**Crop spraying quadcopter, 16 litres**

**Who needs it and why**
- A farm hire firm rents sprayers by the day, for wet fields, slopes and small plots where tractors do damage.
- Renters are new to it. It gets hard landings, rough transport and hasty rinsing.

**What it must do**
- Carry 16 L (16 kg) of spray, and fly 10 minutes on one battery from a full tank.
- Hover loaded on 5.4 kW, with rotors at 4,400 rpm at most.
- Give at least 1.8 times its loaded weight in thrust for gusts.
- Spray at least 2 L/min, over a strip 4 m wide from 2 m above the crop.

**Size, mass and handling**
- At most 25 kg with battery and empty tank.
- Packed for a pickup: 1.0 x 1.0 m, 0.7 m high.
- One person readies it, refills it and changes the battery without tools.

**Abuse and environment**
- Land level at 3 g with a full tank, with nothing bent.
- Stand full on a 15° slope.
- Withstand rain, dust, sun, pesticide and fertiliser mist, and a gentle hose rinse.

**Must fit**
- The firm's battery: 172 x 240 x 91 mm plus a 36 mm end handle, 6.1 kg, 51.8 V, 22 Ah, with a flexible lead.
- Standard 110° flat-fan tips, 0.8 L/min each at 3 bar.

**Volume, cost and maker**
- 400 a year. Middle price: repair cost matters as much as purchase cost.
- The maker is a small drone workshop that machines and assembles metal. It has no composite laminating, and can't pay back large high-pressure moulding tools.

**Design reasoning**

## What 41 kg asks of four rotors

The brief allows 25 kg empty, so I size the structure for 41 kg at take-off. My mass budget is 21.1 kg, or 37.1 kg full.

- **Hover:** 37.1 kg puts 91 N on each rotor.
- **Gusts:** 1.8 x 41 kg x 9.81 / 4 = 181 N per rotor.
- **Landing:** 41 kg x 9.81 x 3 / 4 = 302 N at each skid end.

An 812 mm propeller sweeps 0.518 m². Its ideal hover power is 91^1.5 / √(2 x 1.225 x 0.518) = 770 W, or 3.1 kW for four. The 5.4 kW limit therefore needs 57% overall efficiency, which is reasonable. A 711 mm propeller at that efficiency takes 6.2 kW and fails.

I estimate 3.6 N m and 3,000 rpm in hover. The direct-drive motor is rated at 5 N m, with a 7.5 N m peak. Thrust follows torque, so the peak gives 91 x 7.5 / 3.6 = 190 N. The arms are checked at 190 N.

## Choices that set the layout

| Question | Chosen | Rejected, and why |
|---|---|---|
| Packing | Arms fold sideways | Folding down swings the nozzles into the ground: their tips lie 501 mm from a hinge 490 mm up |
| Arm lock | Threaded sleeve | A latch is quicker, but its wear becomes play in the arm |
| Battery | In a seat on the tank | On the roof, 6.1 kg needs its own frame above the electronics |
| Tank support | On the legs | Hung from the centre body, it needs load fittings through the sealed hull |
| Nozzles | Four, one under each motor | Two give 1.6 L/min at 3 bar, under the 2 L/min asked |
| Arm tubes | Aluminium | Carbon at equal walls saves about 0.4 kg, but the shop can't laminate repairs |

Motors stand 800 mm from the centre, which leaves 319 mm between neighbouring propeller discs. The filler lies behind the battery, so the pack stays in its seat during refilling and only its plug is pulled.

## Carrying thrust past a folding joint

The inner tube is 40 x 1.2 mm. At the outer root clamp the moment is at most 190 N x 683 mm = 130 N m. A section modulus of 1,378 mm³ gives 94 MPa, against about 275 MPa yield for 6061-T6. The outer tube, 40 x 1 mm, sees 58 MPa where it leaves the hinge. The inner tube's hose holes lie on its sides, where thrust bends it least.

Each arm sits in two split clamps between 2 mm plates. The plates' middles are 50 mm apart, so they carry the moment as 2.6 kN of pull and push.

The hinge pin stands 32 mm to one side of the tube's axis. When the arm is open, a sleeve with a 48 x 3 mm square thread draws the two halves together, so the 6 mm pin isn't the main load path. It takes four turns by hand. The 76 N m at the butt face becomes about 1.7 kN across the 45 mm joint. Hand tightening can't keep the whole face closed at that load. How far it opens, and what that puts on the thread, has to be worked out before release; play and thread wear need a cyclic test.

Folded, each arm turns 133° and snaps behind a spring catch on its neighbour.

## Blades that fold and still hold

I estimate 86 g per blade, with its centre 175 mm from the rotor axis. At 4,400 rpm it pulls 0.086 x 0.175 x 461² = 3.2 kN. The moulded eye has 180 mm² of plastic beside its steel bush, so it sees 18 MPa. An 8 mm pivot is held above and below the blade, by a bar and a base.

The 5.2 mm neck outside the eye flexes, so the blade cones upward and its pull carries most of the lift. With bending I estimate 50 MPa there. This needs overspeed and fatigue tests.

## Liquid below, electricity above

The tank stands on four leg brackets, so flight load presses on its ledges instead of pulling its bolts. One pump feeds the front nozzles and one the rear. Four tips give 3.2 L/min at 3 bar, well within two 5 L/min pumps.

No hose enters the hull. Hoses join the arms outside it and run inside the tubes, and a bung shuts each tube off from the electronics. Leads and hose cross the fold in a flexible conduit, with loose turns beyond it to pay out.

The hull has gaskets, a vent membrane and duckbill drains. Each motor controller sits in a sealed pod, bonded to the metal floor that cools it.

## Landing gear that gives up its cheapest piece

The legs are 20 x 2 mm tube, bent at 80 mm radius. From skid to tank bracket the lever is 90 mm: 302 N x 90 mm / 464 mm³ = 59 MPa. With the load at its very tip, 179 mm from the leg's axis, the 20 x 1.2 mm skid sees up to 302 x 179 / 314 = 172 MPa. The flat rails twist easily, so the tank has to tie the left and right legs together. Its four M6 threads, set in plastic, take that sideways pull, which a drop test must confirm.

## Materials and processes at 400 a year

| Pieces | Material | Process and what it asks |
|---|---|---|
| Centre plates, hub bars | 6061-T6 | Laser-cut flat; precise holes reamed |
| Rails, sheet brackets, trim | 5052-H32 | Laser-cut; bends with inside radii |
| Tubes, legs, skids | 6061-T6 | Sawn; tubes and legs drilled, legs bent |
| Collars, leg sockets, tank brackets | 6061-T6 | Extruded: one constant section, then sawn |
| Hinges, lock sleeves, motor bases | 6061-T6 | Turned and milled |
| Pods, pod clamps | A380 | Die-cast: draft and cored holes; 1,600 of each a year |
| Rotor yokes, shafts | S235, stainless 420 | Turned; shaft seats ground |
| Hull, canopy, belly cover | ASA | Thermoformed: open shapes, draft, one sheet thickness |
| Tank | HDPE | Rotomoulded: 3 mm wall, rounded edges, welded-in threads |
| Blades | PA6-GF30 | Injection moulded round steel bushes; blunt, drafted edges |
| Skid sleeves | EPDM | Moulded |

Motor windings and magnets, bearings, controllers, pumps, sensors, nozzles, plugs and fittings are bought.

## Building and repairing it

1. Hang the distribution board under the bottom plate, lower the plate into the hull and close the belly.
2. Push the inner tubes through the hull into their clamps, and bolt on the top plate.
3. Add rails and landing gear, then the tank with its pumps and sensors.
4. Fit hinges, outer arms, pods, motors and propellers; thread the leads from the centre.
5. Fit the flight controller, canopy and battery.

Payload units unplug at one interface on a leg brace, so the tank comes off with its wiring. To change the battery, unplug it, let out the cam-buckle strap, lift the pack 9.5 mm and slide it forward.

## Check against the brief

| Target | Verdict |
|---|---|
| 16 L | To be tested by filling |
| 10 minutes | Missed by estimate: 80% of 1,140 Wh at 5.9 kW gives 9.3 min; at 5.4 kW it would give 10.1 min, less what the pumps draw, so that flight must be timed too |
| 5.4 kW, 4,400 rpm | Power missed by estimate: at 23.3 kg empty, 5.4 kW needs 62% overall efficiency. At 57% it takes 5.9 kW, so 2.2 kg must come off. Speed to be tested |
| Thrust 1.8 times weight | To be tested; 190 N estimated, 181 N needed at 41 kg |
| 2 L/min | Met: 3.2 L/min at 3 bar |
| 4 m strip | To be tested in rotor wash |
| 25 kg | To be weighed; budget 21.1 kg, though the aluminium could bring it to 23.3 kg |
| Packed 1.0 x 1.0 m, 0.7 m high | Met: under 870 mm square, 609 mm high |
| No tools | Met: hand sleeve, cam buckle, screw cap |
| 3 g level landing | To be tested; legs and skids calculate below yield, the tank's threads are unproven |
| 15° slope | Met: tips at about 33° by estimated centre of mass; even one as high as the arms shifts only 490 x tan 15° = 131 mm, and the skids reach 234 mm |
| Weather, chemicals, rinse | To be tested |
| Battery and tips | Tips met: 110-02, 0.8 L/min at 3 bar. Battery not shown: its seat has 2 mm to spare across and 3 mm along, to be checked against the tank's moulding tolerance |
| Middle price, maker's tools | Not costed: purchase, repairs, and whether the die-casting and blade tools pay back. If they don't, pods must be milled and blades bought |

These weak spots stay open until the change or answer named with each is in:

- If one skid end takes the whole 3 g landing, the skid sees up to four times 172 MPa and bends. It is a plain tube, quick to replace; if the hire firm can't live with that, it needs a larger tube.
- Losing one rotor means losing the aircraft. The flight controller stops all motors once it tips past 60°. It must also be set to keep inside a fence, at most 10 m up and at 7 m/s, which isn't in the model yet. From 10 m it falls for √(2 x 10 / 9.81) = 1.4 s and travels 7 x 1.4 = 10 m. People must stay 30 m outside the fence, which leaves 20 m for the tumble before the motors stop and for wind. That allowance has to be worked out, and the firm asked whether it can bear the loss or wants more rotors.
- No sensor reports an unlocked arm; this stays on the preflight list. Each hinge needs a switch that blocks motor start until its sleeve is fully home, which costs a lead through each bung.
- The terrain radars hang about 50 mm above the ground and meet stubble first. They need a guard or a higher place.
- The battery plug is the only hard isolation. Refilling can be done with it connected, so a warning welded to the tank, between battery and filler, tells the renter to pull the plug first and cap its live end against splashes. The rubber cap hangs from a band on the plug; every pack's plug needs one. Nothing enforces the warning, so the filler cap needs a switch that blocks motor start.
- Replacing an arm lead means opening the canopy and lifting out the flight controller; this repair is still to be costed.

Open points, not yet in the model below:

- Sleeve switches: missed, and no release without them. I have to find a sealed switch for the 3 mm between fork and sleeve, a way for its lead into the inner tube, and an input that blocks motor start.
- Weight: missed, and no release until a full hover takes 5.4 kW or less and a timed spraying flight lasts 10 minutes. I have to work out where 2.2 kg can come off without weakening the arms, legs or tank.
- Filler cap switch, radar guard and fence: missing. I have to find a sealed switch and a way for its lead, draw the guard or move the radars up, and set the fence.

design.py (build123d, millimetres) builds the pieces and their assembly, and ends with product, the parts list, where each made piece names the folder of its shop programs. Part 1 of 5:

FILE: design.py
"""Crop spraying quadcopter, 16 litres. The nose points to -y; the arms lie on the diagonals."""

import math
from collections import namedtuple
from functools import cache

from build123d import *


# Arms: stations from the aircraft's centre; heights of arm pieces count from the arm's axis
ARM_Z, ARM_ANGLES = 490, (-135, -45, 45, 135)
MOTOR_AT, HINGE_AT = 800, 377
TUBE_D, INNER_WALL, OUTER_WALL = 40, 1.2, 1
INNER_TUBE, OUTER_TUBE = (62, 357), (403, 835)
TUBE_LOCK_AT, HOSE_ENTRY_AT, HOSE_HOLE_AT, WIRE_HOLE_AT, WAY_D = 95, 240, 720, 750, 16

# Centre frame
PLATE_T, CLAMP_H, CLAMP_W, CLAMP_T, CLAMP_GAP, CLAMP_BOLT_Y = 2, 24, 56, 10, 0.5, 24
CLAMP_AT = (78, 112)
DECK_Z = CLAMP_H + PLATE_T
BOARD_SIDE, BOARD_T, BOARD_POST_H, BOARD_POST_AT, BOARD_WINDOW_D = 104, 1.6, 14, 46, 112
BOARD_CORNER_R, BOARD_HOLE_D, PACK_VOLTS, MOTOR_PLUG_AT, MOTOR_PLUG_H, PLUG_PITCH, POWER_HOLE_D = 4, 3.2, 51.8, 36, 34, 11, 6
BATTERY_PADS, PUMP_PLUGS, LOGIC_PLUG, LAMP_PLUGS = ((-10, 20), (10, 20)), ((44, -6), (44, 9)), (-45, 0), ((-7, -45), (7, -45))
PUMP_PLUG_H, CLINCH = 20, {3: (4.2, 6.3, 1.5), 4: (5.4, 7.9, 2)}  # self-clinching nuts: hole, body, height
CARRIER_D, CARRIER_EAR, CARRIER_SCREW_AT = 84, 24, 61
CONTROLLER, DAMPER_H, DAMPER_AT = (76, 76, 18), 5, 25
RECEIVER, RECEIVER_Y, SIGNAL_SLOT = (44, 28, 10), 84, (32, 8)
LOOM_X, LOOM_Y, LOOM_SLOT, LOOM_PITCH, LOOM_LEADS = 83, -12, (26, 12), 7, (3, 3.5, 3.5)
BUNG_AT, BUNG_L = 100, 12
BUNG_WAYS = {"plus": (PLUG_PITCH / 2, 9, 4.5), "minus": (-PLUG_PITCH / 2, 9, 4.5), "throttle": (12, -6, 3), "whip": (-13, 0, 2), "satellite": (-12, -7, 2)}  # y, z, lead

# Hull and covers
HULL_X, HULL_Y, HULL_CORNER, HULL_DRAFT, HULL_R, SKIN = 114, 136, 135, 3, 8, 2
HULL_CHINE_Z, HULL_FLOOR_Z, HULL_CHINE_LEAN = -32, -50, 48
CHIN_X, CHIN_FRONT, CHIN_BACK, CHIN_KNEE_Z, CHIN_Z, CHIN_LEAN = 74, 76, 143, -29, -86, 24
SOCKET_D, SOCKET_X, SOCKET_DOWN = 26, 44, 30  # to one side of the filler
BEDDING, TAPE_T = 0.2, 0.18  # sealant between the formed hull and its fittings, and the adhesive of its hose clips
HATCH, HATCH_Y, BELLY_FLANGE, BELLY_TRAY, BELLY_DEPTH = (112, 132), -12, (150, 166, 12), (124, 146), 11
BELLY_GASKET_T, BELLY_GAP, BELLY_OPENING, BELLY_SCREW_X, BELLY_SCREW_Y, BELLY_INSERT_L = 3, 2, (120, 142, 8), 69, 77.5, 11
HULL_POSTS = [(x, y) for x in (-BELLY_SCREW_X, BELLY_SCREW_X) for y in (-62, 54)]
BELLY_INSERTS = [(x, -4) for x in (-BELLY_SCREW_X, BELLY_SCREW_X)] + [(x, HATCH_Y + y) for x in (-28, 28) for y in (-BELLY_SCREW_Y, BELLY_SCREW_Y)]
BELLY_SCREWS, DRAIN_D = HULL_POSTS + BELLY_INSERTS, 3
GASKET_T, GASKET_GAP, GASKET_W, GASKET_SPACER_D, CANOPY_BRIM, CANOPY_STEP, CANOPY_H, CANOPY_LEAN = 4, 2.5, 12.5, 5, 12, 6, 30, 66
CANOPY_SCREWS = [(s * x, t * y) for x, y in ((HULL_X - 7.5, 40), (30, HULL_Y - 7.5)) for s in (-1, 1) for t in (-1, 1)]
NOSE, NOSE_Z, NOSE_WALL, LAMP_X, LAMP_D, NOSE_SCREW_X = (112, 25, 22), 4.5, 2, 36, 13, 18
VISOR_W, VISOR_T, VISOR_Y, VISOR_REACH, LAMP_BEZEL, CAMERA_BEZEL = 92, 1.4, 10.4, 5, (22, 16, 6), (20, 17, 2)
GRILLE, GRILLE_Z, GRILLE_SCREW_X, GRILLE_PITCH, VENT_PITCH = (90, 19, 1.5), -18.5, 39, 6, 13
PANEL_SPAN, PANEL_H, PANEL_RIBS = (8, 52), 50, 4
SEAL_D, SEAL_SPAN = 45, (124, 163)
COLLAR_L, COLLAR_PAD, COLLAR_EAR, COLLAR_EAR_H, COLLAR_BOLT_Y, COLLAR_BOLT_X, RAIL_SCREW_X = 38, 28, 31, 7, 26.5, 13, 9
COLLAR_AT, COLLAR_SLIT = SEAL_SPAN[1] + COLLAR_L / 2, 2

# Fold hinge: x counts from the pin
FOLD, PIN_Y, PIN_D, EAR_R, FORK_H, FORK_GAP, LUG_H, LUG_R, STOP_Y, STOP_L = 133, 32, 6, 9, 45, 28.2, 26, 8.5, 9.2, 11
LINING, THRUST_D, DISC_SPRING, DISC_SPRINGS, DISC_FITTED = (16, 1), 13, (12.5, 6.2, 0.7), 4, 0.775  # friction that steadies an unlocked arm
ROOT_START, ROOT_BLOCK, ROOT_RING_R, ROOT_COLLAR_D, ROOT_PAD, ROOT_RIB, RIB_W, HINGE_BORE = -66, -32, 25.5, 46, 27, 31, 14, 37
PINCH_X, PINCH_W, PINCH_Z, SLIT_W = (-56, -43), 9, -26, 3
ANTENNA_X, LOCATOR_X, FORK_END, FORK_RUN, CORNER_R = -14, -27, 10, (-25, 31), 6.5
LOCK_START, BUTT_X, LOCK_RELIEF_D, LOCK_TURNS = 13, 23, 45, 4
LOCK_D, LOCK_CORE, LOCK_PITCH, LOCK_GROOVE, LOCK_PLAY = 48, 45.4, 3, 1.85, 0.4  # a square thread, which bears field dirt
KNUCKLE_D, KNUCKLE_L, KNUCKLE_BORE, KNUCKLE_PIN_X, KNUCKLE_PIN_D, KNUCKLE_PIN_L, BUSH_D, NECK_Y = 45.4, 68, 28, 55, 4, 4, 8, 7
SLEEVE_D, SLEEVE_END, SLEEVE_TAPER_X, SLEEVE_TIP_D, FLUTES, FLUTE_START, FLUTE_D, FLUTE_DEPTH = 54, 75, 63, 45, 12, 28, 12, 0.8
SLEEVE_RELIEF, SLEEVE_GROOVE = (48.6, 25, 51), (42.4, 70.5, 72.5)
REST_T, REST_W, REST_REACH, REST_Z = 2.5, 26, 54, -30
STOW_T, STOW_W, STOW_R, STOW_HEEL_X, STOW_SCREW_X = 0.8, 18, 3.2, -3, -11  # the catch for the next arm's folded pod
STOW_LEGS = ((53, 36.7), (110, 9), (17, 16))  # its shank, holding flank and lead-in: angle to the arm and length

# Pod: x counts from the motor's axis
POD_D, POD_SPAN, POD_W, POD_FLOOR, POD_TOP, POD_WALL, POD_DRAFT = 98, (-62, 67), 54, 20, 40, 2, 2
LID_GASKET_T, LID_GASKET_W, LID_GAP, PAD_D, POD_VENT_AT, POD_VENT_D = 2, 5, 1.3, 8, (20, -34), 3
SADDLE_R, SADDLE_END, POD_RAKE, PEG_D = 23, 60, 38, 5
SADDLE_POCKETS, SADDLE_POCKET_Y = ((-57, -34), (-31, -9), (-6, 6), (9, 31), (34, 56)), (11, 19.5)
POD_SCREWS = [(x, y) for x in (-7.5, 7.5) for y in (-27, 27)]
LID_SCREWS = [(x, y) for x in (POD_SPAN[0] + 5, POD_SPAN[1] - 5) for y in (5 - POD_W / 2, POD_W / 2 - 5)]
TRAY_SCREWS = [(0, -42), (0, 42)]  # hold the lid down under the motor's bell
BAND_W, BAND_EAR_Z, ROD_SEAT_Z, ROD_SCREW_Y, CATCH_AT = 28, -7, -26, 11.5, (-33, 29)
LID_T, ESC, ESC_X = 2.5, (82, 44, 13), 14  # controller
PHASE_SLOT_X, PHASE_SLOT, PHASE_PITCH, PLUG_DEPTH = 37, (24, 11), 6, 8
PHASE_PLUG, PHASE_FLANGE, PHASE_GROOVE, PHASE_CLIP = (22, 9), (26, 13), 0.8, (29, 14, 0.8)
WIRE_WAYS = {"plus": (-1.5, 3), "minus": (-1.5, -3), "throttle": (-5.5, 0)}  # from the wire hole's middle

# Motor: heights count from the lid
MOTOR_D, MOTOR_Z = 98, POD_TOP + LID_T
BASE_D, BASE_T, BASE_H, STATOR_SEAT, STATOR_SHOULDER, BASE_BORE, MOTOR_PCD = 58, 6, 36, 34, 38, 24.5, 46
BEARING, BEARING_Z = (15, 28, 7), (5.5, 29)
BOND_GAP, BEARING_SEAT = 0.04, BEARING[1] - 0.01
STATOR_D, STATOR_Z, STATOR_H, COIL_R, SLOTS, POLES, AIR_GAP = 88, 12, 20, 35.5, 36, 42, 0.5
YOKE_BORE, YOKE_Z, YOKE_PIN, YOKE_PIN_Z, YOKE_CHAMFER = 95, (3, 43), (2, 6), 40.5, 0.3
CAP_Z, CAP_BOSS_D, CAP_NECK_D, VENTS, VENT_R, SPOKE = (38.5, 44.5, 46.5), 44, 19, 6, (24, 43), 9
SHAFT_FOOT, SHAFT_HEAD, SHAFT_BORE, SHAFT_PRESS, CLIP_GROOVE = 2.5, (19, 2), (11, 36), 0.04, (14.3, 1.1)
PILOT_D, PILOT_H, PILOT_PLAY = 16, 5, 0.02  # centres the propeller

# Propeller, 32 x 11 inch: x along the blades
HUB_Z, HUB_W, HUB_T, HUB_BLOCK, HUB_BAR_T, PIVOT_X, PIVOT_D, PIVOT_L = MOTOR_Z + CAP_Z[2], 26, 10, 36, 4, 36, 8, 20
HUB_SCREWS = [(x, y) for x in (-12.5, 12.5) for y in (-8.5, 8.5)]
EYE_D, EYE_FACE_D, EYE_T, EYE_RIM_T, WAVE_GAP, WASHER_T, BLADE_FOLD = 34, 23, 10, 5.6, 1.2, 0.5, 95  # spring and washers
EYE_BUSH_D, EYE_FLANGE, EYE_KEYS, EYE_KEY_D, EYE_KEY_R = 12, (30, 2), 6, 5, 10.5  # the steel bush in the blade's eye
HUB_H = HUB_T + WAVE_GAP + EYE_T + 2 * WASHER_T
# From the pivot: station, leading edge (y, z), trailing edge (y, z), thickness, height of the blunt leading and trailing edge
BLADE = [(0, 16.8, -2.6, -16.8, -2.6, 5.2, 5, 5), (15, 16.8, -2.6, -16.8, -2.6, 5.2, 5, 5), (30, 17.5, -0.5, -22, -4.2, 5.2, 4, 3.8),
         (47, 21, 6, -36, -10, 5.2, 2.2, 1.4), (72, 25, 12, -52, -19, 4.8, 1.6, 0.9), (126, 24, 9, -44, -12, 4.5, 1.4, 0.8),
         (224, 20, 3.5, -31, -6, 3.8, 1.2, 0.8), (306, 17, 0.5, -21, -5, 2.9, 1, 0.8), (370, 13, -2, -14, -5.2, 2.2, 0.9, 0.8)]
AIRFOIL = ((0.08, 0.66), (0.25, 1), (0.5, 0.9), (0.75, 0.52))

# Drop rod and nozzle: heights count from the arm's axis
ROD_D, ROD_BORE, ROD_Z, ROD_THREAD, ROD_THREAD_L, INLET_Z, INLET_D = 14, 8, (-203, -74), 12, 10, -100, 6
ROD_SOCKET_D, ROD_FLANGE = 17, (30, 3)
INLET_LEAN, INLET_BORE, INLET_BEND_R, INLET_SLOT_W, INLET_SLOT, WEEP_D, WEEP_Z, COLLET_L = 45, 4, 18, 6.5, (-4, 13), 2, -199, 11
UNION_SPAN, CAP_TOP_Z, TIP_Z = (40, 70), -236, -269

# Landing gear, right side
LEG_D, LEG_WALL, SKID_WALL, LEG_Y, LEG_BEND_R = 20, 2, 1.2, 55, 80  # at four diameters the legs are bent in their full temper
LEG_TOP, LEG_WAIST, LEG_KNEE, SKID_AT = (151, 500), (151, 430), (176, 174), (263, 14)
SOCKET_L, SOCKET_OD, SOCKET_BACK, SOCKET_BOLT, SOCKET_SCREWS = 48, 25, 18, 40, (5, 15)
RAIL_T, RAIL_H, RAIL_BEND_R = 6, 20, 9
TEE_D, TEE_W, TEE_L, TEE_SHOULDER, TEE_FLOOR, TEE_TOP, TEE_BOLT = 25, 26, 32, 13, 16, 46, 33
SKID_L, SKID_SLEEVE_D, SKID_SLEEVE_L, SKID_SLEEVE_END, SKID_DIMPLE = 468, 28, 133, 4, (8, 1.5)
BRACE, BRACE_Z, BRACE_SADDLE_T, SADDLE_EAR, SADDLE_SCREW_Y = (134, 22, 3), 203, 6, 9, 13.5
BRACKET_W, BRACKET_H, BRACKET_EAR, BRACKET_REACH, TANK_BOLT_X = 35, 23, 11, 44, 140
INTERFACE, INTERFACE_SCREW_X, INTERFACE_SCREW_Y = (96, 30, 36), 25, -4  # on the right brace
HOSE_D, TEE_Z, RISER_CLIP_Z, RISER_LANES, CROSSING_Z, SIDE_HOSE_Z = 8, 412, 270, (20, 37), (419, 430), 468  # hoses and their clips

# Tank: corners of its right half, in the aircraft's frame
TANK_WALL, TANK_R, POCKET_R, TANK_EDGE_R, TANK_TOP, TANK_BOTTOM = 3, 9, 6, 5, 310, 120
SHOULDER, BROW, CHEEK, POINT, FLANK, BILGE, FOOT = (130, -126, TANK_TOP), (80, -170, 293), (88, -171, 241), (124, -161, 199), (161, -112, 214), (160, -100, 180), (72, -142, TANK_BOTTOM)
BACK_SHOULDER, BACK_FLANK, STERN, STERN_TOP, HEEL = (130, 156, TANK_TOP), (161, 142, 214), (62, 280, 232), (0, 276, TANK_TOP), (72, 146, TANK_BOTTOM)
SEAT_X, SEAT_Y, SEAT_Z, HANDLE_WAY, NOTCH = 87, (-102, 141), 301, (72, -80, 297), (44, -138, 281)
POCKET_X, POCKET_BACK, POCKET_TOP, PUMP_BAY_BACK, PUMP_BAY_TOP = 57, -101, 238, -44, 164
LEDGE_X, LEDGE_W, LEDGE_Z, GROOVE_X, GROOVE_Y, GROOVE_Z = 122, 34, 210, 134, (36, 84), 230
KEEL_X, KEEL_Y, KEEL_Z, STEP_X, STEP_Y, STEP_Z = 100, (4, 80), 114, 113, (-12, 62), 134
FILLER_Y, FILLER_D, FILLER_H, FILLER_PITCH, FILLER_CAP_D = 218, 70, 22, 3, 79
OUTLET_Y, OUTLET_D, OUTLET_H, OUTLET_PITCH, NUT_D, NUT_H, NUT_LIP = 46, 45, 10, 2, 54, 12, 3
COVER_D, COVER_H, COVER_FLANGE, COVER_BORE, COVER_FLOOR, PORT_Z, PORT_ANGLE = 38, 25, (42.4, 3), 28, 4, 10, 22
INSERT_D, INSERT_L, INSERT_FLANGE, NECK_WALL, NECK_FLANGE = 12, 14, 1, 4, 1.5
WARNING, WARNING_Y = (80, 24, 0.3), 162  # a label between the battery and the filler
STRAP_Y, STRAP_W, STRAP_T, STRAP_BEND_R, STRAP_BUTTON_X, STRAP_BUSH_D, STRAP_BITE = 26, 25, 1.5, 6, 112, 9, 0.3

# Battery, pumps, radars
BATTERY, BATTERY_FRONT, PANEL_Y, PANEL_Z = (172, 240, 91), -100, -128, 30
SHEET_T, SHEET_R, SHELF_Z, SHELF_FRONT, PUMP_BRACKET_W, BRACKET_SCREW, BRACKET_ROWS = 2, 2, 116, -133, 100, (34, 214), (0, -24)
PUMP_X, PUMP_HEAD, PUMP_HEAD_Z, PUMP_MOTOR_D, PUMP_Z, PUMP_PORT_X, PUMP_PORT_Z, PUMP_SCREW_X, PUMP_SCREW_Z = 26.5, 52, (86, 157), 46, 34, 12, 94, 16, 142
RADAR, RADAR_LEAN, RADAR_SCREW_X, RADAR_DOWN = (98, 62, 13), 32, 22, 38
FRONT_RADAR, FRONT_RADAR_Y, FRONT_RADAR_EAR = (78, 22, 64), -132, 43
TAIL_BRACKET_W, TAIL_Y, TAIL_KNEE_Z, TAIL_FOOT, TAIL_SCREW = 64, 202, 113, 40, (18, 26)
COMPASS, COMPASS_DOWN, COMPASS_SCREW_X, COMPASS_SCREW_Y = (40, 26, 11), 28, 13, -3
METER, METER_AT, METER_SCREW_Y, LOOM_CLIP_AT = (40, 28, 32), (66, 40), 21, (58, -30)

RUBBER_STRETCH = 0.03  # rubber sleeves are made this much under the tubes that they grip
COARSE = {3: 0.5, 4: 0.7, 5: 0.8, 6: 1, 8: 1.25}
CLEAR = {3: 3.4, 4: 4.5, 5: 5.5, 6: 6.6}
UP, DOWN, AHEAD, BACK, LEFT, RIGHT = (0, 0, 1), (0, 0, -1), (1, 0, 0), (-1, 0, 0), (0, 1, 0), (0, -1, 0)
ON_FLOOR = (Align.CENTER, Align.CENTER, Align.MIN)

# A hole: kind is "drill", "ream", "tap" (through) or "blind tap"
Bore = namedtuple("Bore", "at along d depth kind pitch", defaults=("drill", None))


def sin(degrees):
    return math.sin(math.radians(degrees))


def cos(degrees):
    return math.cos(math.radians(degrees))


def tan(degrees):
    return math.tan(math.radians(degrees))


def facing(point, way, x_way=None):
    """A place whose z axis points that way."""
    return Plane(point, x_dir=x_way, z_dir=way).location


def spot(place, x=0, y=0, z=0):
    return (place * Pos(x, y, z)).position


def heading(place, way=UP):
    return spot(place, *way) - place.position


def pin(point, way, d, length, mode=Mode.ADD):
    add(Solid.make_cylinder(d / 2, length, Plane(point, z_dir=way)), mode=mode)


def block(x, y, z, mode=Mode.ADD, radius=0, along=None):
    """A box between the given limits, rounded on all edges or on those along one axis."""
    box = Solid.make_box(x[1] - x[0], y[1] - y[0], z[1] - z[0], Plane((x[0], y[0], z[0])))
    add(box.fillet(radius, box.edges().filter_by(along) if along else box.edges()) if radius else box, mode=mode)


def drafted(face, height, draft, mode=Mode.ADD):
    """A level face drawn out up or down, narrowing by the draft."""
    prism = Solid.extrude(face, (0, 0, height))
    sides = [side for side in prism.faces() if abs(side.normal_at().Z) < 0.5]
    add(prism.draft(sides, Plane(face.center(), z_dir=(0, 0, height)), draft), mode=mode)


def boss(x, y, z, d, height, draft, mode=Mode.ADD):
    """A round boss or cored hole that narrows from z, up or down."""
    add(Solid.make_cone(d / 2, d / 2 - abs(height) * tan(draft), abs(height), Plane((x, y, z), z_dir=(0, 0, height))), mode=mode)


def turned(profile, axis=Axis.Z, mode=Mode.ADD):
    """Revolves a half section, given as (diameter, station) corners."""
    corners = [(d / 2, 0, s) if axis == Axis.Z else (s, 0, d / 2) for d, s in profile]
    add(Solid.revolve(Face(Wire.make_polygon(corners)), 360, axis), mode=mode)


def drill(holes):
    for hole in holes:
        pin(Vector(hole.at) - Vector(hole.along) * 0.5, hole.along, hole.d, hole.depth + 0.5, Mode.SUBTRACT)
        if hole.kind == "blind tap":
            pitch = hole.pitch or COARSE[hole.d]
            pin(hole.at, hole.along, hole.d - pitch, hole.depth + 3 * pitch, Mode.SUBTRACT)


def rounded_polygon(corners, radii):
    with BuildSketch(mode=Mode.PRIVATE) as outline:
        Polygon(*corners, align=None)
        for corner, radius in zip(corners, radii):
            if radius:
                fillet(outline.vertices().sort_by_distance((*corner, 0))[0], radius)
    face = outline.sketch.face()
    return face if face.normal_at().Z > 0 else -face


def oblong(x, half_width, z, radius):
    return Pos(0, 0, z) * rounded_polygon([(x[0], -half_width), (x[1], -half_width), (x[1], half_width), (x[0], half_width)], [radius] * 4)


def bent_strip(line, thickness, radius, width):
    """Sheet along a line of (x, z) corners that runs in its middle; its width lies along y."""
    points = [Vector(*p) for p in line]
    ways = [(b - a).normalized() for a, b in zip(points, points[1:])]
    sides, radii = ([], []), ([], [])
    for point, before, after in zip(points, [ways[0], *ways], [*ways, ways[-1]]):
        across, turn = Vector(-before.Y - after.Y, before.X + after.X) / (1 + before.dot(after)), before.cross(after).Z
        for k, side in enumerate((1, -1)):
            sides[k].append(tuple(point + across * (side * thickness / 2))[:2])
            radii[k].append(0 if abs(turn) < 1e-6 else radius + thickness * (turn * side < 0))
    section = rounded_polygon(sides[0] + sides[1][::-1], radii[0] + radii[1][::-1])
    return Solid.extrude(Plane.XZ.offset(-width / 2) * section, (0, -width, 0))


def facet(bearing, reach, z, lean):
    """A face that looks toward the bearing, at that reach at height z; a positive lean looks up."""
    return Plane((reach * cos(bearing), reach * sin(bearing), z), z_dir=(cos(bearing) * cos(lean), sin(bearing) * cos(lean), sin(lean)))


def faceted(facets, radius, inset=0):
    """The body within the facets, with all edges rounded; inset gives the room inside a wall."""
    with BuildPart(mode=Mode.PRIVATE) as core:
        Box(1000, 1000, 1000)
        for plane in facets:
            split(bisect_by=plane.offset(-radius), keep=Keep.BOTTOM)
        offset(amount=radius - inset, kind=Kind.ARC)
    return core.part.solid()


def box_facets(x, y, z, lean):
    """Four leaning sides through the limits x and y at height z."""
    return [facet(0, x[1], z, lean), facet(90, y[1], z, lean), facet(180, -x[0], z, lean), facet(270, -y[0], z, lean)]


def between(bottom, top):
    return [facet(0, 0, bottom, -90), facet(0, 0, top, 90)]


# ---------------------------------------------------------------- centre body

ARM_TURNS = [Rot(0, 0, angle) for angle in ARM_ANGLES]
FRONT_FACE = facing((0, -HULL_Y, DECK_Z), (0, -cos(HULL_DRAFT), -sin(HULL_DRAFT)), AHEAD) * Pos(0, -DECK_Z)
CHIN_KNEE_Y = CHIN_BACK - (DECK_Z - CHIN_KNEE_Z) * tan(HULL_DRAFT)
SOCKET_PLACE = facing((0, CHIN_KNEE_Y, CHIN_KNEE_Z), (0, cos(CHIN_LEAN), -sin(CHIN_LEAN)), AHEAD) * Pos(SOCKET_X, SOCKET_DOWN)
ROOT_BOLTS = [spot(turn, x, y) for turn in ARM_TURNS for x in CLAMP_AT for y in (-CLAMP_BOLT_Y, CLAMP_BOLT_Y)]
BOARD_POSTS = [(x, y) for x in (-BOARD_POST_AT, BOARD_POST_AT) for y in (-BOARD_POST_AT, BOARD_POST_AT)]
DAMPERS = [(x, y) for x in (-DAMPER_AT, DAMPER_AT) for y in (-DAMPER_AT, DAMPER_AT)]


def octagon_facets(inset, z, lean):
    return [facet(45 * k, (HULL_X, HULL_CORNER, HULL_Y, HULL_CORNER)[k % 4] - inset, z, lean) for k in range(8)]


def deck_outline(inset, chin=True):
    """The hull's rim from above, with or without the socket housing at the rear."""
    x, y, diagonal = HULL_X - inset, HULL_Y - inset, (HULL_CORNER - inset) * math.sqrt(2)
    chin_x, radius = CHIN_X - inset, max(HULL_R - inset, 3)
    rear = [(chin_x, diagonal - chin_x), (chin_x, CHIN_BACK - inset)] if chin else [(diagonal - y, y)]
    half = [(diagonal - y, -y), (x, x - diagonal), (x, diagonal - x), *rear]
    corners = half + [(-a, b) for a, b in half[::-1]]
    return rounded_polygon(corners, [radius] * len(corners))


def hull_body(inset=0, top=DECK_Z):
    chine_inset = (DECK_Z - HULL_CHINE_Z) * tan(HULL_DRAFT)
    tub = octagon_facets(0, DECK_Z, -HULL_DRAFT) + octagon_facets(chine_inset, HULL_CHINE_Z, -HULL_CHINE_LEAN) + between(HULL_FLOOR_Z, 60)
    chin = box_facets((-CHIN_X, CHIN_X), (CHIN_FRONT, CHIN_BACK), DECK_Z, -HULL_DRAFT) + [facet(90, CHIN_KNEE_Y, CHIN_KNEE_Z, -CHIN_LEAN)] + between(CHIN_Z, 64)
    with BuildPart(mode=Mode.PRIVATE) as body:
        add(faceted(tub, HULL_R, inset))
        add(faceted(chin, HULL_R, inset))
        split(bisect_by=Plane.XY.offset(top), keep=Keep.BOTTOM)
    return body.part


def through_front(x, z, d):
    return Bore(spot(FRONT_FACE, x, z), -heading(FRONT_FACE), d, SKIN + 1)


CHIN_DRAIN = Bore((0, CHIN_FRONT + 22, CHIN_Z), UP, DRAIN_D, SKIN + 1)  # at the lowest point
HULL_HOLES = [
    *[Bore(spot(turn, HULL_CORNER + 1), heading(turn, BACK), SEAL_D, 8) for turn in ARM_TURNS],
    Bore(SOCKET_PLACE.position, -heading(SOCKET_PLACE), SOCKET_D, SKIN + 1),
    *[through_front(x, NOSE_Z, 5) for x in (-LAMP_X, 0, LAMP_X)],
    *[through_front(s * NOSE_SCREW_X, NOSE_Z, CLEAR[3]) for s in (-1, 1)],
    *[through_front(s * GRILLE_SCREW_X, GRILLE_Z, CLEAR[3]) for s in (-1, 1)],
    *[through_front(k * VENT_PITCH, GRILLE_Z, 9) for k in range(-2, 3)],
    *[Bore((x, y, HULL_FLOOR_Z), UP, d, SKIN + 1) for points, d in ((HULL_POSTS, CLEAR[3]), (BELLY_INSERTS, GASKET_SPACER_D)) for x, y in points],
    CHIN_DRAIN]


def hull_openings():
    with BuildSketch(mode=Mode.PRIVATE) as openings:
        with Locations((0, HATCH_Y)):
            RectangleRounded(*HATCH, 8)  # hatch to the distribution board
        with Locations((LOOM_X, LOOM_Y)):
            SlotOverall(*LOOM_SLOT, rotation=90)  # way for the loom
    return openings.sketch


def make_hull():
    with BuildPart() as hull:
        add(hull_body())
        add(hull_body(SKIN, DECK_Z + 1), mode=Mode.SUBTRACT)
        extrude(Pos(0, 0, HULL_FLOOR_Z) * hull_openings(), SKIN + 1, mode=Mode.SUBTRACT)
        drill(HULL_HOLES)
    return hull.part


CANOPY_HOLES = [Bore((x, y, SKIN), DOWN, CLEAR[3], SKIN) for x, y in CANOPY_SCREWS]
BELLY_HOLES = [Bore((x, y - HATCH_Y, -SKIN), UP, CLEAR[3], SKIN) for x, y in BELLY_SCREWS]
BELLY_DRAIN = Bore((0, 0, -BELLY_DEPTH), UP, DRAIN_D, SKIN)


def canopy_dome(inset=0, foot=0):
    facets = octagon_facets(CANOPY_BRIM, SKIN, 15) + octagon_facets(CANOPY_BRIM + 1, CANOPY_STEP, CANOPY_LEAN) + between(-30, CANOPY_H)
    return faceted(facets, 5, inset).split(Plane.XY.offset(foot))


def make_canopy():
    with BuildPart() as canopy:
        extrude(deck_outline(0), SKIN)
        add(canopy_dome(foot=SKIN / 2))
        add(canopy_dome(SKIN, -1), mode=Mode.SUBTRACT)
        drill(CANOPY_HOLES)
    return canopy.part


def make_canopy_gasket():
    with BuildPart() as gasket:
        with BuildSketch():
            add(deck_outline(0))
            add(deck_outline(GASKET_W, chin=False), mode=Mode.SUBTRACT)
            with Locations(*CANOPY_SCREWS):
                Circle(GASKET_SPACER_D / 2, mode=Mode.SUBTRACT)
        extrude(amount=GASKET_T)
    return gasket.part


def belly_tray(inset=0, top=0):
    x, y = BELLY_TRAY[0] / 2, BELLY_TRAY[1] / 2
    tray = faceted(box_facets((-x, x), (-y, y), -SKIN, -25) + between(-BELLY_DEPTH, 20), 5, inset)
    return tray.split(Plane.XY.offset(top), Keep.BOTTOM)


def make_belly_cover():
    with BuildPart() as cover:
        with BuildSketch():
            RectangleRounded(*BELLY_FLANGE)
        extrude(amount=-SKIN)
        add(belly_tray(top=-SKIN / 2))
        add(belly_tray(SKIN, 1), mode=Mode.SUBTRACT)
        drill([*BELLY_HOLES, BELLY_DRAIN])
    return cover.part


def make_belly_gasket():
    """Ten screws draw the cover up to the spacers and inserts in its holes, and squeeze it by a third."""
    with BuildPart() as gasket:
        with BuildSketch():
            RectangleRounded(*BELLY_FLANGE)
            RectangleRounded(*BELLY_OPENING, mode=Mode.SUBTRACT)
            with Locations(*[(x, y - HATCH_Y) for x, y in BELLY_SCREWS]):
                Circle(GASKET_SPACER_D / 2, mode=Mode.SUBTRACT)
        extrude(amount=BELLY_GASKET_T)
    return gasket.part


def nose_body(inset=0, foot=0):
    x, y, depth = NOSE[0] / 2, NOSE[1] / 2, NOSE[2]
    facets = box_facets((-x, x), (-y, y), 0, 3) + [facet(bearing, x - 1, depth - 8, 40) for bearing in (0, 180)] + between(-20, depth)
    return faceted(facets, 3, inset).split(Plane.XY.offset(foot))


def make_nose_housing():
    """Open toward the hull at z = 0; a visor shades the camera and the lamps."""
    with BuildPart() as nose:
        add(nose_body())
        drafted(Pos(0, VISOR_Y) * oblong((-VISOR_W / 2, VISOR_W / 2), VISOR_T / 2, NOSE[2] - NOSE_WALL + 0.2, 0.6), VISOR_REACH + NOSE_WALL, 1)
        add(nose_body(NOSE_WALL, -1), mode=Mode.SUBTRACT)
        for x in (-NOSE_SCREW_X, NOSE_SCREW_X):
            boss(x, 0, NOSE[2] - 1, 6.2, 1 - NOSE[2], 0.6)
            boss(x, 0, 0, 2.4, NOSE[2] - NOSE_WALL, 0.5, Mode.SUBTRACT)
        for x in (-LAMP_X, 0, LAMP_X):
            boss(x, 0, NOSE[2] - NOSE_WALL - 1, LAMP_D + 0.2, NOSE_WALL + 2, 1, Mode.SUBTRACT)
    return nose.part


def make_grille():
    with BuildPart() as grille:
        with BuildSketch():
            RectangleRounded(*GRILLE[:2], 2)
            with GridLocations(GRILLE_PITCH, 0, 11, 1):
                SlotOverall(GRILLE[1] - 6, 2.5, rotation=90, mode=Mode.SUBTRACT)
            with GridLocations(2 * GRILLE_SCREW_X, 0, 2, 1):
                Circle(CLEAR[3] / 2, mode=Mode.SUBTRACT)
        extrude(amount=GRILLE[2])
    return grille.part


def make_corner_panel():
    """Ribbed trim between a front arm and the nose; the arm's axis is z."""
    with BuildPart() as panel:
        with BuildSketch():
            with Locations((sum(PANEL_SPAN) / 2, 0)):
                RectangleRounded(PANEL_SPAN[1] - PANEL_SPAN[0], PANEL_H, 2)
            Circle(SEAL_D / 2 + 0.5, mode=Mode.SUBTRACT)
            with Locations(*[(PANEL_SPAN[1] - 5 - k * GRILLE_PITCH, 0) for k in range(PANEL_RIBS)]):
                SlotOverall(PANEL_H - 10, 2.5, rotation=90, mode=Mode.SUBTRACT)
        extrude(amount=GRILLE[2])
    return panel.part


TUBE_LOCKS = [tuple(spot(turn, TUBE_LOCK_AT)) for turn in ARM_TURNS]
CARRIER_SCREWS = [(CARRIER_SCREW_AT * cos(a), CARRIER_SCREW_AT * sin(a)) for a in range(0, 360, 90)]


def make_top_plate():
    """The board's plugs are reached through its window, with the arms bolted in."""
    with BuildPart() as plate:
        with BuildSketch():
            add(deck_outline(SKIN + 0.8))
            Circle(BOARD_WINDOW_D / 2, mode=Mode.SUBTRACT)
            with Locations(*ROOT_BOLTS):
                Circle(CLEAR[4] / 2, mode=Mode.SUBTRACT)
            for size, points in ((3, CANOPY_SCREWS + CARRIER_SCREWS), (4, TUBE_LOCKS)):
                with Locations(*points):
                    Circle(CLINCH[size][0] / 2, mode=Mode.SUBTRACT)
            with Locations((0, RECEIVER_Y)):
                SlotOverall(*SIGNAL_SLOT, mode=Mode.SUBTRACT)
            with GridLocations(2 * LOOM_X, 0, 2, 1):
                RectangleRounded(20, 48, 8, mode=Mode.SUBTRACT)
            with Locations((0, -94)):
                RectangleRounded(56, 38, 8, mode=Mode.SUBTRACT)
        extrude(amount=PLATE_T)
    return plate.part


def make_controller_carrier():
    """Bridges the top plate's window, and leaves a gap over each arm for its leads."""
    with BuildPart() as carrier:
        with BuildSketch():
            Circle(CARRIER_D / 2)
            for turn in (0, 90):
                RectangleRounded(2 * CARRIER_SCREW_AT + 12, CARRIER_EAR, 6, rotation=turn)
            Circle(DAMPER_AT, mode=Mode.SUBTRACT)
            with Locations(*CARRIER_SCREWS):
                Circle(CLEAR[3] / 2, mode=Mode.SUBTRACT)
        extrude(amount=PLATE_T)
    return carrier.part


def make_bottom_plate():
    with BuildPart() as plate:
        with BuildSketch():
            add(deck_outline(SKIN + 3.7, chin=False))
            Circle(BOARD_WINDOW_D / 2, mode=Mode.SUBTRACT)
            for size, points in ((3, BOARD_POSTS + HULL_POSTS), (4, ROOT_BOLTS)):
                with Locations(*points):
                    Circle(CLINCH[size][0] / 2, mode=Mode.SUBTRACT)
            with Locations((LOOM_X, LOOM_Y)):
                SlotOverall(*LOOM_SLOT, rotation=90, mode=Mode.SUBTRACT)
            with GridLocations(0, 190, 1, 2):
                RectangleRounded(56, 44, 8, mode=Mode.SUBTRACT)
            with Locations((-82, 0)):
                RectangleRounded(28, 48, 8, mode=Mode.SUBTRACT)
        extrude(amount=PLATE_T)
    return plate.part


ROOT_CLAMP_HOLES = [Bore((x, CLAMP_H, CLAMP_T / 2), RIGHT, CLEAR[4], CLAMP_H) for x in (-CLAMP_BOLT_Y, CLAMP_BOLT_Y)]


def make_root_clamp():
    """Half of a split clamp; the tube's axis is z."""
    with BuildPart() as clamp:
        with BuildSketch():
            with Locations((0, (CLAMP_H + CLAMP_GAP) / 2)):
                Rectangle(CLAMP_W, CLAMP_H - CLAMP_GAP)
            Circle(TUBE_D / 2, mode=Mode.SUBTRACT)
        extrude(amount=CLAMP_T)
        drill(ROOT_CLAMP_HOLES)
    return clamp.part


def make_distribution_board():
    with BuildPart() as board:
        with BuildSketch():
            RectangleRounded(BOARD_SIDE, BOARD_SIDE, BOARD_CORNER_R)
            with Locations(*BOARD_POSTS):
                Circle(BOARD_HOLE_D / 2, mode=Mode.SUBTRACT)
            with Locations(*[spot(turn, MOTOR_PLUG_AT, s * PLUG_PITCH / 2) for turn in ARM_TURNS for s in (-1, 1)], *BATTERY_PADS):
                Circle(POWER_HOLE_D / 2, mode=Mode.SUBTRACT)
            with Locations(*PUMP_PLUGS), GridLocations(0, 5, 1, 2):
                Circle(0.9, mode=Mode.SUBTRACT)
        extrude(amount=BOARD_T)
    return board.part


SEAL_BORE = round(TUBE_D * (1 - RUBBER_STRETCH))


def make_arm_seal():
    with BuildPart() as seal:
        with BuildSketch(Plane.YZ):
            Circle(SEAL_D / 2)
            Circle(SEAL_BORE / 2, mode=Mode.SUBTRACT)
        extrude(amount=SEAL_SPAN[1] - SEAL_SPAN[0])
    return seal.part


COLLAR_HOLES = [*[Bore((s * COLLAR_BOLT_X, -COLLAR_BOLT_Y, COLLAR_EAR_H), DOWN, CLEAR[4], 2 * COLLAR_EAR_H) for s in (-1, 1)],
                *[Bore((s * RAIL_SCREW_X, COLLAR_PAD, 0), RIGHT, 5, COLLAR_PAD - TUBE_D / 2 + 0.5, "tap") for s in (-1, 1)]]


def collar_section():
    with BuildSketch(mode=Mode.PRIVATE) as section:
        Circle(SEAL_D / 2)
        Rectangle(COLLAR_PAD, RAIL_H, align=(Align.MIN, Align.CENTER))
        Rectangle(COLLAR_EAR, 2 * COLLAR_EAR_H, align=(Align.MAX, Align.CENTER))
        fillet(section.vertices(), 1)
        Circle(TUBE_D / 2, mode=Mode.SUBTRACT)
    return section.sketch.face()


def make_arm_collar():
    with BuildPart() as collar:
        extrude(Plane.YZ * collar_section(), COLLAR_L / 2, both=True)
        Box(COLLAR_L, COLLAR_EAR, COLLAR_SLIT, align=(Align.CENTER, Align.MAX, Align.CENTER), mode=Mode.SUBTRACT)
        drill(COLLAR_HOLES)
    return collar.part


# ---------------------------------------------------------------- landing gear

RAIL_X = LEG_TOP[0] - SOCKET_BACK - RAIL_T / 2
RAIL_OFFSET = COLLAR_PAD + RAIL_T / 2
RAIL_KNEE = RAIL_X - RAIL_OFFSET * math.sqrt(2)
RAIL_END = Vector(SEAL_SPAN[1] + COLLAR_L, -RAIL_OFFSET).rotate(Axis.Z, 45)
RAIL_LINE = [(-RAIL_END.Y, RAIL_END.X - RAIL_X), (-RAIL_KNEE, 0), (RAIL_KNEE, 0), (RAIL_END.Y, RAIL_END.X - RAIL_X)]
RAIL_PLACE = facing((RAIL_X, 0, ARM_Z), AHEAD, LEFT)
RAIL_SCREW_PLACES = [Rot(0, 0, s * 45) * facing((COLLAR_AT + x, -s * (COLLAR_PAD + RAIL_T), ARM_Z), (0, -s, 0)) for s in (-1, 1) for x in (-RAIL_SCREW_X, RAIL_SCREW_X)]
SOCKET_SCREW_PLACES = [facing((RAIL_X - RAIL_T / 2, y, LEG_TOP[1] - down), BACK) for y in (-LEG_Y, LEG_Y) for down in SOCKET_SCREWS]
RAIL_HOLES = [Bore((RAIL_PLACE.inverse() * place).position, -heading(RAIL_PLACE.inverse() * place), CLEAR[size], RAIL_T)
              for places, size in ((RAIL_SCREW_PLACES, 5), (SOCKET_SCREW_PLACES, 4)) for place in places]


def make_rail():
    with BuildPart() as rail:
        add(bent_strip(RAIL_LINE, RAIL_T, RAIL_BEND_R, RAIL_H))
        drill(RAIL_HOLES)
    return rail.part


LEG_SEAT = LEG_D + 0.15
LEG_SOCKET_HOLES = [*[Bore((-SOCKET_BACK, 0, -down), AHEAD, 4, SOCKET_BACK - LEG_D / 2 + 0.5, "tap") for down in SOCKET_SCREWS],
                    Bore((0, SOCKET_OD / 2, -SOCKET_BOLT), RIGHT, CLEAR[4], SOCKET_OD)]


def leg_socket_section():
    with BuildSketch(mode=Mode.PRIVATE) as section:
        Circle(SOCKET_OD / 2)
        Polygon((4, -SOCKET_OD / 2), (4, SOCKET_OD / 2), (-7, SOCKET_OD / 2), (-SOCKET_BACK, 6), (-SOCKET_BACK, -6), (-7, -SOCKET_OD / 2), align=None)
        Circle(LEG_SEAT / 2, mode=Mode.SUBTRACT)
    return section.sketch.face()


def make_leg_socket():
    with BuildPart() as socket:
        extrude(leg_socket_section(), SOCKET_L, dir=DOWN)
        drill(LEG_SOCKET_HOLES)
    return socket.part


THIGH_LEAN = math.degrees(math.atan2(LEG_KNEE[0] - LEG_WAIST[0], LEG_WAIST[1] - LEG_KNEE[1]))
SHIN_LEAN = math.degrees(math.atan2(SKID_AT[0] - LEG_KNEE[0], LEG_KNEE[1] - SKID_AT[1]))
LEG_PLACE = Pos(LEG_TOP[0], 0, LEG_TOP[1])
TEE_PLACE = Pos(SKID_AT[0], 0, SKID_AT[1]) * Rot(0, -SHIN_LEAN, 0)
BRACE_PLACE = Pos(LEG_KNEE[0] - (BRACE_Z - LEG_KNEE[1]) * tan(THIGH_LEAN), 0, BRACE_Z) * Rot(0, -THIGH_LEAN, 0)
LEG_LINE = [Vector(x, 0, z) - LEG_PLACE.position for x, z in (LEG_TOP, LEG_WAIST, LEG_KNEE)] + [spot(LEG_PLACE.inverse() * TEE_PLACE, z=TEE_FLOOR)]
LEG_HOLES = [Bore((0, LEG_D / 2, -SOCKET_BOLT), RIGHT, CLEAR[4], LEG_D),
             Bore(spot(LEG_PLACE.inverse() * TEE_PLACE, 0, LEG_D / 2, TEE_BOLT), RIGHT, CLEAR[4], LEG_D)]


def make_leg():
    with BuildPart() as leg:
        with BuildLine() as path:
            FilletPolyline(*LEG_LINE, radius=LEG_BEND_R)
        with BuildSketch():
            Circle(LEG_D / 2)
            Circle(LEG_D / 2 - LEG_WALL, mode=Mode.SUBTRACT)
        sweep(path=path.line)
        drill(LEG_HOLES)
    return leg.part


def make_leg_brace():
    with BuildPart() as brace:
        with BuildSketch():
            RectangleRounded(*BRACE[:2], 5)
            with Locations(*[(side * x, 0) for x in (LEG_Y, INTERFACE_SCREW_X) for side in (-1, 1)]):
                Circle(CLEAR[4] / 2, mode=Mode.SUBTRACT)
        extrude(amount=BRACE[2])
    return brace.part


SADDLE_BACK = LEG_D / 2 + BRACE_SADDLE_T
BRACE_SADDLE_HOLES = [*[Bore((SADDLE_EAR, y, 0), BACK, CLEAR[4], SADDLE_EAR - CLAMP_GAP) for y in (-SADDLE_SCREW_Y, SADDLE_SCREW_Y)],
                      Bore((SADDLE_BACK, 0, 0), BACK, 4, BRACE_SADDLE_T + 0.5, "tap")]


def brace_saddle_section():
    half = [(CLAMP_GAP, -BRACKET_W / 2), (SADDLE_EAR, -BRACKET_W / 2), (SADDLE_EAR, -9), (SADDLE_BACK, -7)]
    with BuildSketch(mode=Mode.PRIVATE) as section:
        add(rounded_polygon(half + [(x, -y) for x, y in half[::-1]], [1] * 8))
        Circle(LEG_D / 2, mode=Mode.SUBTRACT)
    return section.sketch.face()


def make_brace_saddle():
    """With the tank bracket it clamps the leg, which has no hole where it is bent most."""
    with BuildPart() as saddle:
        extrude(brace_saddle_section(), BRACE[1] / 2, both=True)
        drill(BRACE_SADDLE_HOLES)
    return saddle.part


BRACKET_TOP = BRACE_PLACE.inverse() * Pos(TANK_BOLT_X, 0, LEDGE_Z - INSERT_FLANGE)
TANK_BRACKET_HOLES = [*[Bore((-CLAMP_GAP, y, 0), BACK, 4, BRACKET_EAR - CLAMP_GAP, "tap") for y in (-SADDLE_SCREW_Y, SADDLE_SCREW_Y)],
                      Bore(BRACKET_TOP.position, heading(BRACKET_TOP, DOWN), CLEAR[6], BRACKET_H)]


def tank_bracket_section():
    half = [(-CLAMP_GAP, BRACKET_W / 2), (-BRACKET_EAR, BRACKET_W / 2), (-BRACKET_EAR, 9.5), (-22, 7), (-BRACKET_REACH, 7)]
    radii = [1, 1, 1, 5, 5]
    with BuildSketch(mode=Mode.PRIVATE) as section:
        add(rounded_polygon(half + [(x, -y) for x, y in half[::-1]], radii + radii[::-1]))
        Circle(LEG_D / 2, mode=Mode.SUBTRACT)
    return section.sketch.face()


def make_tank_bracket():
    """Half of a clamp on the leg, whose axis is z; both ends are sawn level."""
    with BuildPart() as bracket:
        extrude(tank_bracket_section(), 30, both=True)
        split(bisect_by=Plane(BRACKET_TOP), keep=Keep.BOTTOM)
        split(bisect_by=Plane(BRACKET_TOP).offset(-BRACKET_H))
        drill(TANK_BRACKET_HOLES)
    return bracket.part


TEE_INSIDE = [(LEG_SEAT + 1, TEE_TOP), (LEG_SEAT, TEE_TOP - 0.5), (LEG_SEAT, TEE_FLOOR)]
TEE_HOLES = [Bore((0, 0, TEE_FLOOR), DOWN, 5, TEE_FLOOR - LEG_D / 2 + 0.5, "tap"), Bore((0, TEE_D / 2, TEE_BOLT), RIGHT, CLEAR[4], TEE_D)]


def tee_section(top=TEE_TOP):
    with BuildSketch(mode=Mode.PRIVATE) as section:
        Circle(TEE_W / 2)
        Rectangle(TEE_W, top, align=(Align.CENTER, Align.MIN))
        Circle(LEG_SEAT / 2, mode=Mode.SUBTRACT)
    return section.sketch.face()


def make_skid_tee():
    """The skid runs along y, the leg along z."""
    with BuildPart() as tee:
        extrude(Plane.XZ * tee_section(TEE_SHOULDER), TEE_L / 2, both=True)
        turned([(0, TEE_SHOULDER), (TEE_D, TEE_SHOULDER), (TEE_D, TEE_TOP), *TEE_INSIDE, (0, TEE_FLOOR)])
        drill(TEE_HOLES)
    return tee.part


def make_skid():
    with BuildPart() as skid:
        Cylinder(LEG_D / 2, SKID_L)
        Cylinder(LEG_D / 2 - SKID_WALL, SKID_L, mode=Mode.SUBTRACT)
    return skid.part


def make_skid_sleeve():
    """Closed at z = 0, and stretched over the skid's end."""
    with BuildPart() as sleeve:
        Cylinder(SKID_SLEEVE_D / 2, SKID_SLEEVE_L, align=ON_FLOOR)
        fillet(sleeve.edges().group_by(Axis.Z)[0], 4)
        boss(0, 0, 0, *SKID_DIMPLE, 30, Mode.SUBTRACT)
        pin((0, 0, SKID_SLEEVE_END), UP, LEG_D * (1 - RUBBER_STRETCH), SKID_SLEEVE_L, Mode.SUBTRACT)
    return sleeve.part


# ---------------------------------------------------------------- arms and fold hinges

INNER_TUBE_HOLES = [Bore((TUBE_LOCK_AT - INNER_TUBE[0], 0, TUBE_D / 2), DOWN, 4.2, 3),
                    Bore((HINGE_AT + LOCATOR_X - INNER_TUBE[0], -TUBE_D / 2, 0), LEFT, 4.2, 3),
                    *[Bore((HOSE_ENTRY_AT - INNER_TUBE[0], s * TUBE_D / 2, 0), (0, -s, 0), WAY_D, 5) for s in (-1, 1)]]  # where thrust bends it least
OUTER_TUBE_HOLES = [Bore((HINGE_AT + KNUCKLE_PIN_X - OUTER_TUBE[0], TUBE_D / 2, 0), RIGHT, KNUCKLE_PIN_D, TUBE_D),
                    Bore((HOSE_HOLE_AT - OUTER_TUBE[0], 0, -TUBE_D / 2), UP, WAY_D, 5),
                    Bore((WIRE_HOLE_AT - OUTER_TUBE[0], 0, TUBE_D / 2), DOWN, WAY_D, 5),
                    Bore((MOTOR_AT - OUTER_TUBE[0], 0, TUBE_D / 2), DOWN, PEG_D + 0.2, 3)]


def arm_tube(span, wall, holes):
    with BuildPart() as tube:
        with BuildSketch(Plane.YZ):
            Circle(TUBE_D / 2)
            Circle(TUBE_D / 2 - wall, mode=Mode.SUBTRACT)
        extrude(amount=span[1] - span[0])
        drill(holes)
    return tube.part


def make_inner_tube():
    return arm_tube(INNER_TUBE, INNER_WALL, INNER_TUBE_HOLES)


def make_outer_tube():
    return arm_tube(OUTER_TUBE, OUTER_WALL, OUTER_TUBE_HOLES)


TUBE_SEAT = TUBE_D + 0.1

ROOT_SEAT_END, KNUCKLE_SEAT_END = INNER_TUBE[1] - HINGE_AT, OUTER_TUBE[0] - HINGE_AT
FORK_TOP = LUG_H / 2 + LINING[1]  # the springs hold the lug against the upper ear
STOP_FACE = facing((0, PIN_Y, FORK_TOP - FORK_GAP / 2), (cos(FOLD - 90), sin(FOLD - 90), 0), UP) * Pos(0, 0, -STOP_Y)
ROOT_NOSE = [(LOCK_D - 1, BUTT_X), (LOCK_D, BUTT_X - 0.5), (LOCK_D, LOCK_START)]
ROOT_INSIDE = [(HINGE_BORE + 1, BUTT_X), (HINGE_BORE, BUTT_X - 0.5), (HINGE_BORE, ROOT_SEAT_END)]
ROOT_SEAT = [(TUBE_SEAT + 1, ROOT_START), (TUBE_SEAT, ROOT_START + 0.5), (TUBE_SEAT, ROOT_SEAT_END)]
EAR_FACES = [ROOT_START - 1, *[x + s * PINCH_W / 2 for x in PINCH_X for s in (-1, 1)], ROOT_BLOCK]
EAR_GAPS, EAR_GAP_Z, SLIT_END = list(zip(EAR_FACES[::2], EAR_FACES[1::2])), -ROOT_COLLAR_D / 2 - 0.2, ROOT_BLOCK - 2
SLIT, HEAD_SEAT = (0, 1 - TUBE_D / 2), ((RIB_W + SLIT_W) / 2, PINCH_Z + 3.8)
ROOT_UPRIGHT_HOLES = [Bore((0, PIN_Y, -FORK_H / 2), UP, PIN_D, FORK_H, "ream"),
                      Bore((0, PIN_Y, -FORK_H / 2), UP, THRUST_D, (FORK_H - FORK_GAP) / 2 + 1, "ream"),
                      Bore((ANTENNA_X, 0, ROOT_PAD), DOWN, 6, ROOT_PAD - HINGE_BORE / 2 + 0.5, "tap"),
                      Bore((ANTENNA_X, 0, -ROOT_RIB), UP, 6, ROOT_RIB - HINGE_BORE / 2 + 0.5, "tap")]
ROOT_CROSS_HOLES = [Bore((LOCATOR_X, -ROOT_RING_R, 0), LEFT, 4, ROOT_RING_R - TUBE_D / 2 + 0.5, "tap"),
                    Bore((STOW_SCREW_X, -ROOT_RING_R, 0), LEFT, 4, ROOT_RING_R - HINGE_BORE / 2 + 0.5, "tap"),
                    *[hole for x in PINCH_X for hole in (Bore((x, RIB_W / 2, PINCH_Z), RIGHT, CLEAR[4], RIB_W / 2 - 1), Bore((x, 0, PINCH_Z), RIGHT, 4, 11, "tap"))]]


ROOT_PHASE = 0.5
SLEEVE_PHASE = ROOT_PHASE + LOCK_GROOVE - LOCK_PITCH  # drawn tight: the loaded flanks touch, and all the backlash lies behind them


def lock_thread(blank, inside, outside, phase):
    """A ring along x with a right-handed groove between two diameters; phase: where the groove lies on the +y side."""
    section = Face(Wire.make_polygon([(inside / 2, 0, 0), (outside / 2, 0, 0), (outside / 2, 0, LOCK_GROOVE), (inside / 2, 0, LOCK_GROOVE)]))
    one_turn = Solid.sweep(section, Wire([Edge.make_helix(LOCK_PITCH, LOCK_PITCH, inside / 2)]), is_frenet=True)
    with BuildPart(mode=Mode.PRIVATE) as thread:
        turned(blank, Axis.X)
        for k in range(-2, 5):
            add(Plane.YZ.offset(LOCK_START + phase + k * LOCK_PITCH) * one_turn, mode=Mode.SUBTRACT)
    return thread.part


def root_section():
    """The extrusion that a hinge root is cut from: ring, fork block, top pad, side pad and pinch rib."""
    with BuildSketch(mode=Mode.PRIVATE) as section:
        Circle(ROOT_RING_R)
        Rectangle(PIN_Y + EAR_R + 0.5, FORK_H, align=(Align.MIN, Align.CENTER))
        Rectangle(ROOT_RING_R, 12, align=(Align.MAX, Align.CENTER))
        with Locations((0, (ROOT_PAD - ROOT_RIB) / 2)):
            Rectangle(RIB_W, ROOT_PAD + ROOT_RIB)
    return section.sketch.face()


def root_collar_section():
    with BuildSketch(mode=Mode.PRIVATE) as section:
        Circle(ROOT_COLLAR_D / 2)
        Rectangle(RIB_W, ROOT_RIB, align=(Align.CENTER, Align.MAX))
        fillet([v for v in section.vertices() if -ROOT_RIB < v.Y < -1], CORNER_R)
    return section.sketch.face()


def root_plan():
    """From above: the fork's ears stand out on one side, behind the threaded nose."""
    top, end, side, nose = PIN_Y + EAR_R, BUTT_X + 5, -ROOT_RING_R - 5, LOCK_D / 2 + 0.2
    corners = [(ROOT_START - 5, side), (end, side), (end, nose), (FORK_END, nose), (FORK_END, top), (-14, top),
               (ROOT_BLOCK - 2, ROOT_COLLAR_D / 2 + 1), (ROOT_START - 5, ROOT_COLLAR_D / 2 + 1)]
    return rounded_polygon(corners, (0, 0, 0, 0, EAR_R, 6, 0, 0))


def make_hinge_root():
    """The fork's gap runs on through the threaded nose, and lets the knuckle's neck swing out."""
    with BuildPart() as root:
        extrude(Plane.YZ.offset(ROOT_BLOCK) * root_section(), FORK_END - ROOT_BLOCK, dir=AHEAD)
        extrude(Plane.YZ.offset(ROOT_START) * root_collar_section(), ROOT_BLOCK - ROOT_START, dir=AHEAD)
        pin((FORK_END, 0, 0), AHEAD, LOCK_RELIEF_D, LOCK_START - FORK_END)
        add(lock_thread([(0, BUTT_X), *ROOT_NOSE, (0, LOCK_START)], LOCK_CORE, LOCK_D + 1, ROOT_PHASE))
        turned([(0, BUTT_X), *ROOT_INSIDE, *ROOT_SEAT[::-1], (0, ROOT_START)], Axis.X, Mode.SUBTRACT)
        extrude(root_plan(), 40, both=True, mode=Mode.INTERSECT)
        with Locations(STOP_FACE * Pos(0, sum(FORK_RUN) / 2)):
            Box(FORK_GAP, FORK_RUN[1] - FORK_RUN[0], 30, align=ON_FLOOR, mode=Mode.SUBTRACT)
        for gap in EAR_GAPS:
            block(gap, (-15, 15), (-ROOT_RIB - 1, EAR_GAP_Z), Mode.SUBTRACT)
        for y, z in (SLIT, HEAD_SEAT):
            with BuildSketch(Plane.XY.offset(-ROOT_RIB)):
                with Locations((ROOT_START, y)):
                    SlotOverall(2 * (SLIT_END - ROOT_START), SLIT_W)
            extrude(amount=ROOT_RIB + z, mode=Mode.SUBTRACT)
        drill(ROOT_UPRIGHT_HOLES + ROOT_CROSS_HOLES)
    return root.part


KNUCKLE_OUTSIDE = [(KNUCKLE_D - 0.6, KNUCKLE_L), (KNUCKLE_D, KNUCKLE_L - 0.3), (KNUCKLE_D, STOP_L)]
KNUCKLE_INSIDE = [(TUBE_SEAT + 0.6, KNUCKLE_L), (TUBE_SEAT, KNUCKLE_L - 0.3), (TUBE_SEAT, KNUCKLE_SEAT_END), (KNUCKLE_BORE + 2, KNUCKLE_SEAT_END),
                  (KNUCKLE_BORE, KNUCKLE_SEAT_END - 1), (KNUCKLE_BORE, BUTT_X + 1)]
KNUCKLE_MOUTH = [(KNUCKLE_BORE + 2, 0), (KNUCKLE_BORE + 2, BUTT_X), (KNUCKLE_BORE, BUTT_X + 1)]
KNUCKLE_HOLES = [Bore((0, PIN_Y, LUG_H / 2), DOWN, BUSH_D, LUG_H, "ream"), Bore((KNUCKLE_PIN_X, KNUCKLE_D / 2, 0), RIGHT, KNUCKLE_PIN_D, KNUCKLE_D)]


def lug_plan():
    """Round about the pin, with a pad that lands on the root when the arm is folded."""
    heel = Vector(0, PIN_Y) + Vector(LUG_R, 0).rotate(Axis.Z, FOLD + 90)
    with BuildSketch(mode=Mode.PRIVATE) as plan:
        with Locations((0, PIN_Y)):
            Circle(LUG_R)
        Polygon((heel.X, heel.Y), (STOP_L, NECK_Y), (STOP_L, PIN_Y + STOP_Y), (4, PIN_Y + STOP_Y), (0, PIN_Y + LUG_R), align=None)
    return plan.sketch.face()


def make_hinge_knuckle():
    """A socket for the outer tube; a neck that stays within the lock sleeve's bore reaches back to the lug."""
    with BuildPart() as knuckle:
        turned([(0, KNUCKLE_L), *KNUCKLE_OUTSIDE, (0, STOP_L)], Axis.X)
        extrude(lug_plan(), LUG_H / 2, both=True)
        block((0, BUTT_X), (-LOCK_D, NECK_Y), (-LOCK_D, LOCK_D), Mode.SUBTRACT)
        for side in (-1, 1):
            block((0, BUTT_X), (0, LOCK_D), sorted((side * LUG_H / 2, side * LOCK_D)), Mode.SUBTRACT)
        turned([(0, KNUCKLE_L), *KNUCKLE_INSIDE, *KNUCKLE_MOUTH[1::-1], (0, 0)], Axis.X, Mode.SUBTRACT)
        drill(KNUCKLE_HOLES)
    return knuckle.part


THRUST_L = FORK_H / 2 - FORK_TOP - DISC_SPRINGS * DISC_FITTED
THRUST_BORE, THRUST_OUTSIDE = PIN_D, [(THRUST_D - 0.65, THRUST_L), (THRUST_D - 0.05, THRUST_L - 0.3), (THRUST_D - 0.05, 0)]


def make_thrust_sleeve():
    """Slides in the fork's lower ear, and passes the disc springs' force to the lug's lining."""
    with BuildPart() as sleeve:
        turned([(THRUST_BORE, 0), (THRUST_BORE, THRUST_L), *THRUST_OUTSIDE])
    return sleeve.part


SLEEVE_GUIDE_D, SLEEVE_LIP_D = KNUCKLE_D + 0.1, TUBE_D + 0.5
SLEEVE_OUTSIDE = [(SLEEVE_TIP_D, SLEEVE_END), (SLEEVE_D, SLEEVE_TAPER_X), (SLEEVE_D, LOCK_START + 0.5), (SLEEVE_D - 1, LOCK_START)]
SLEEVE_CORE = LOCK_CORE + LOCK_PLAY
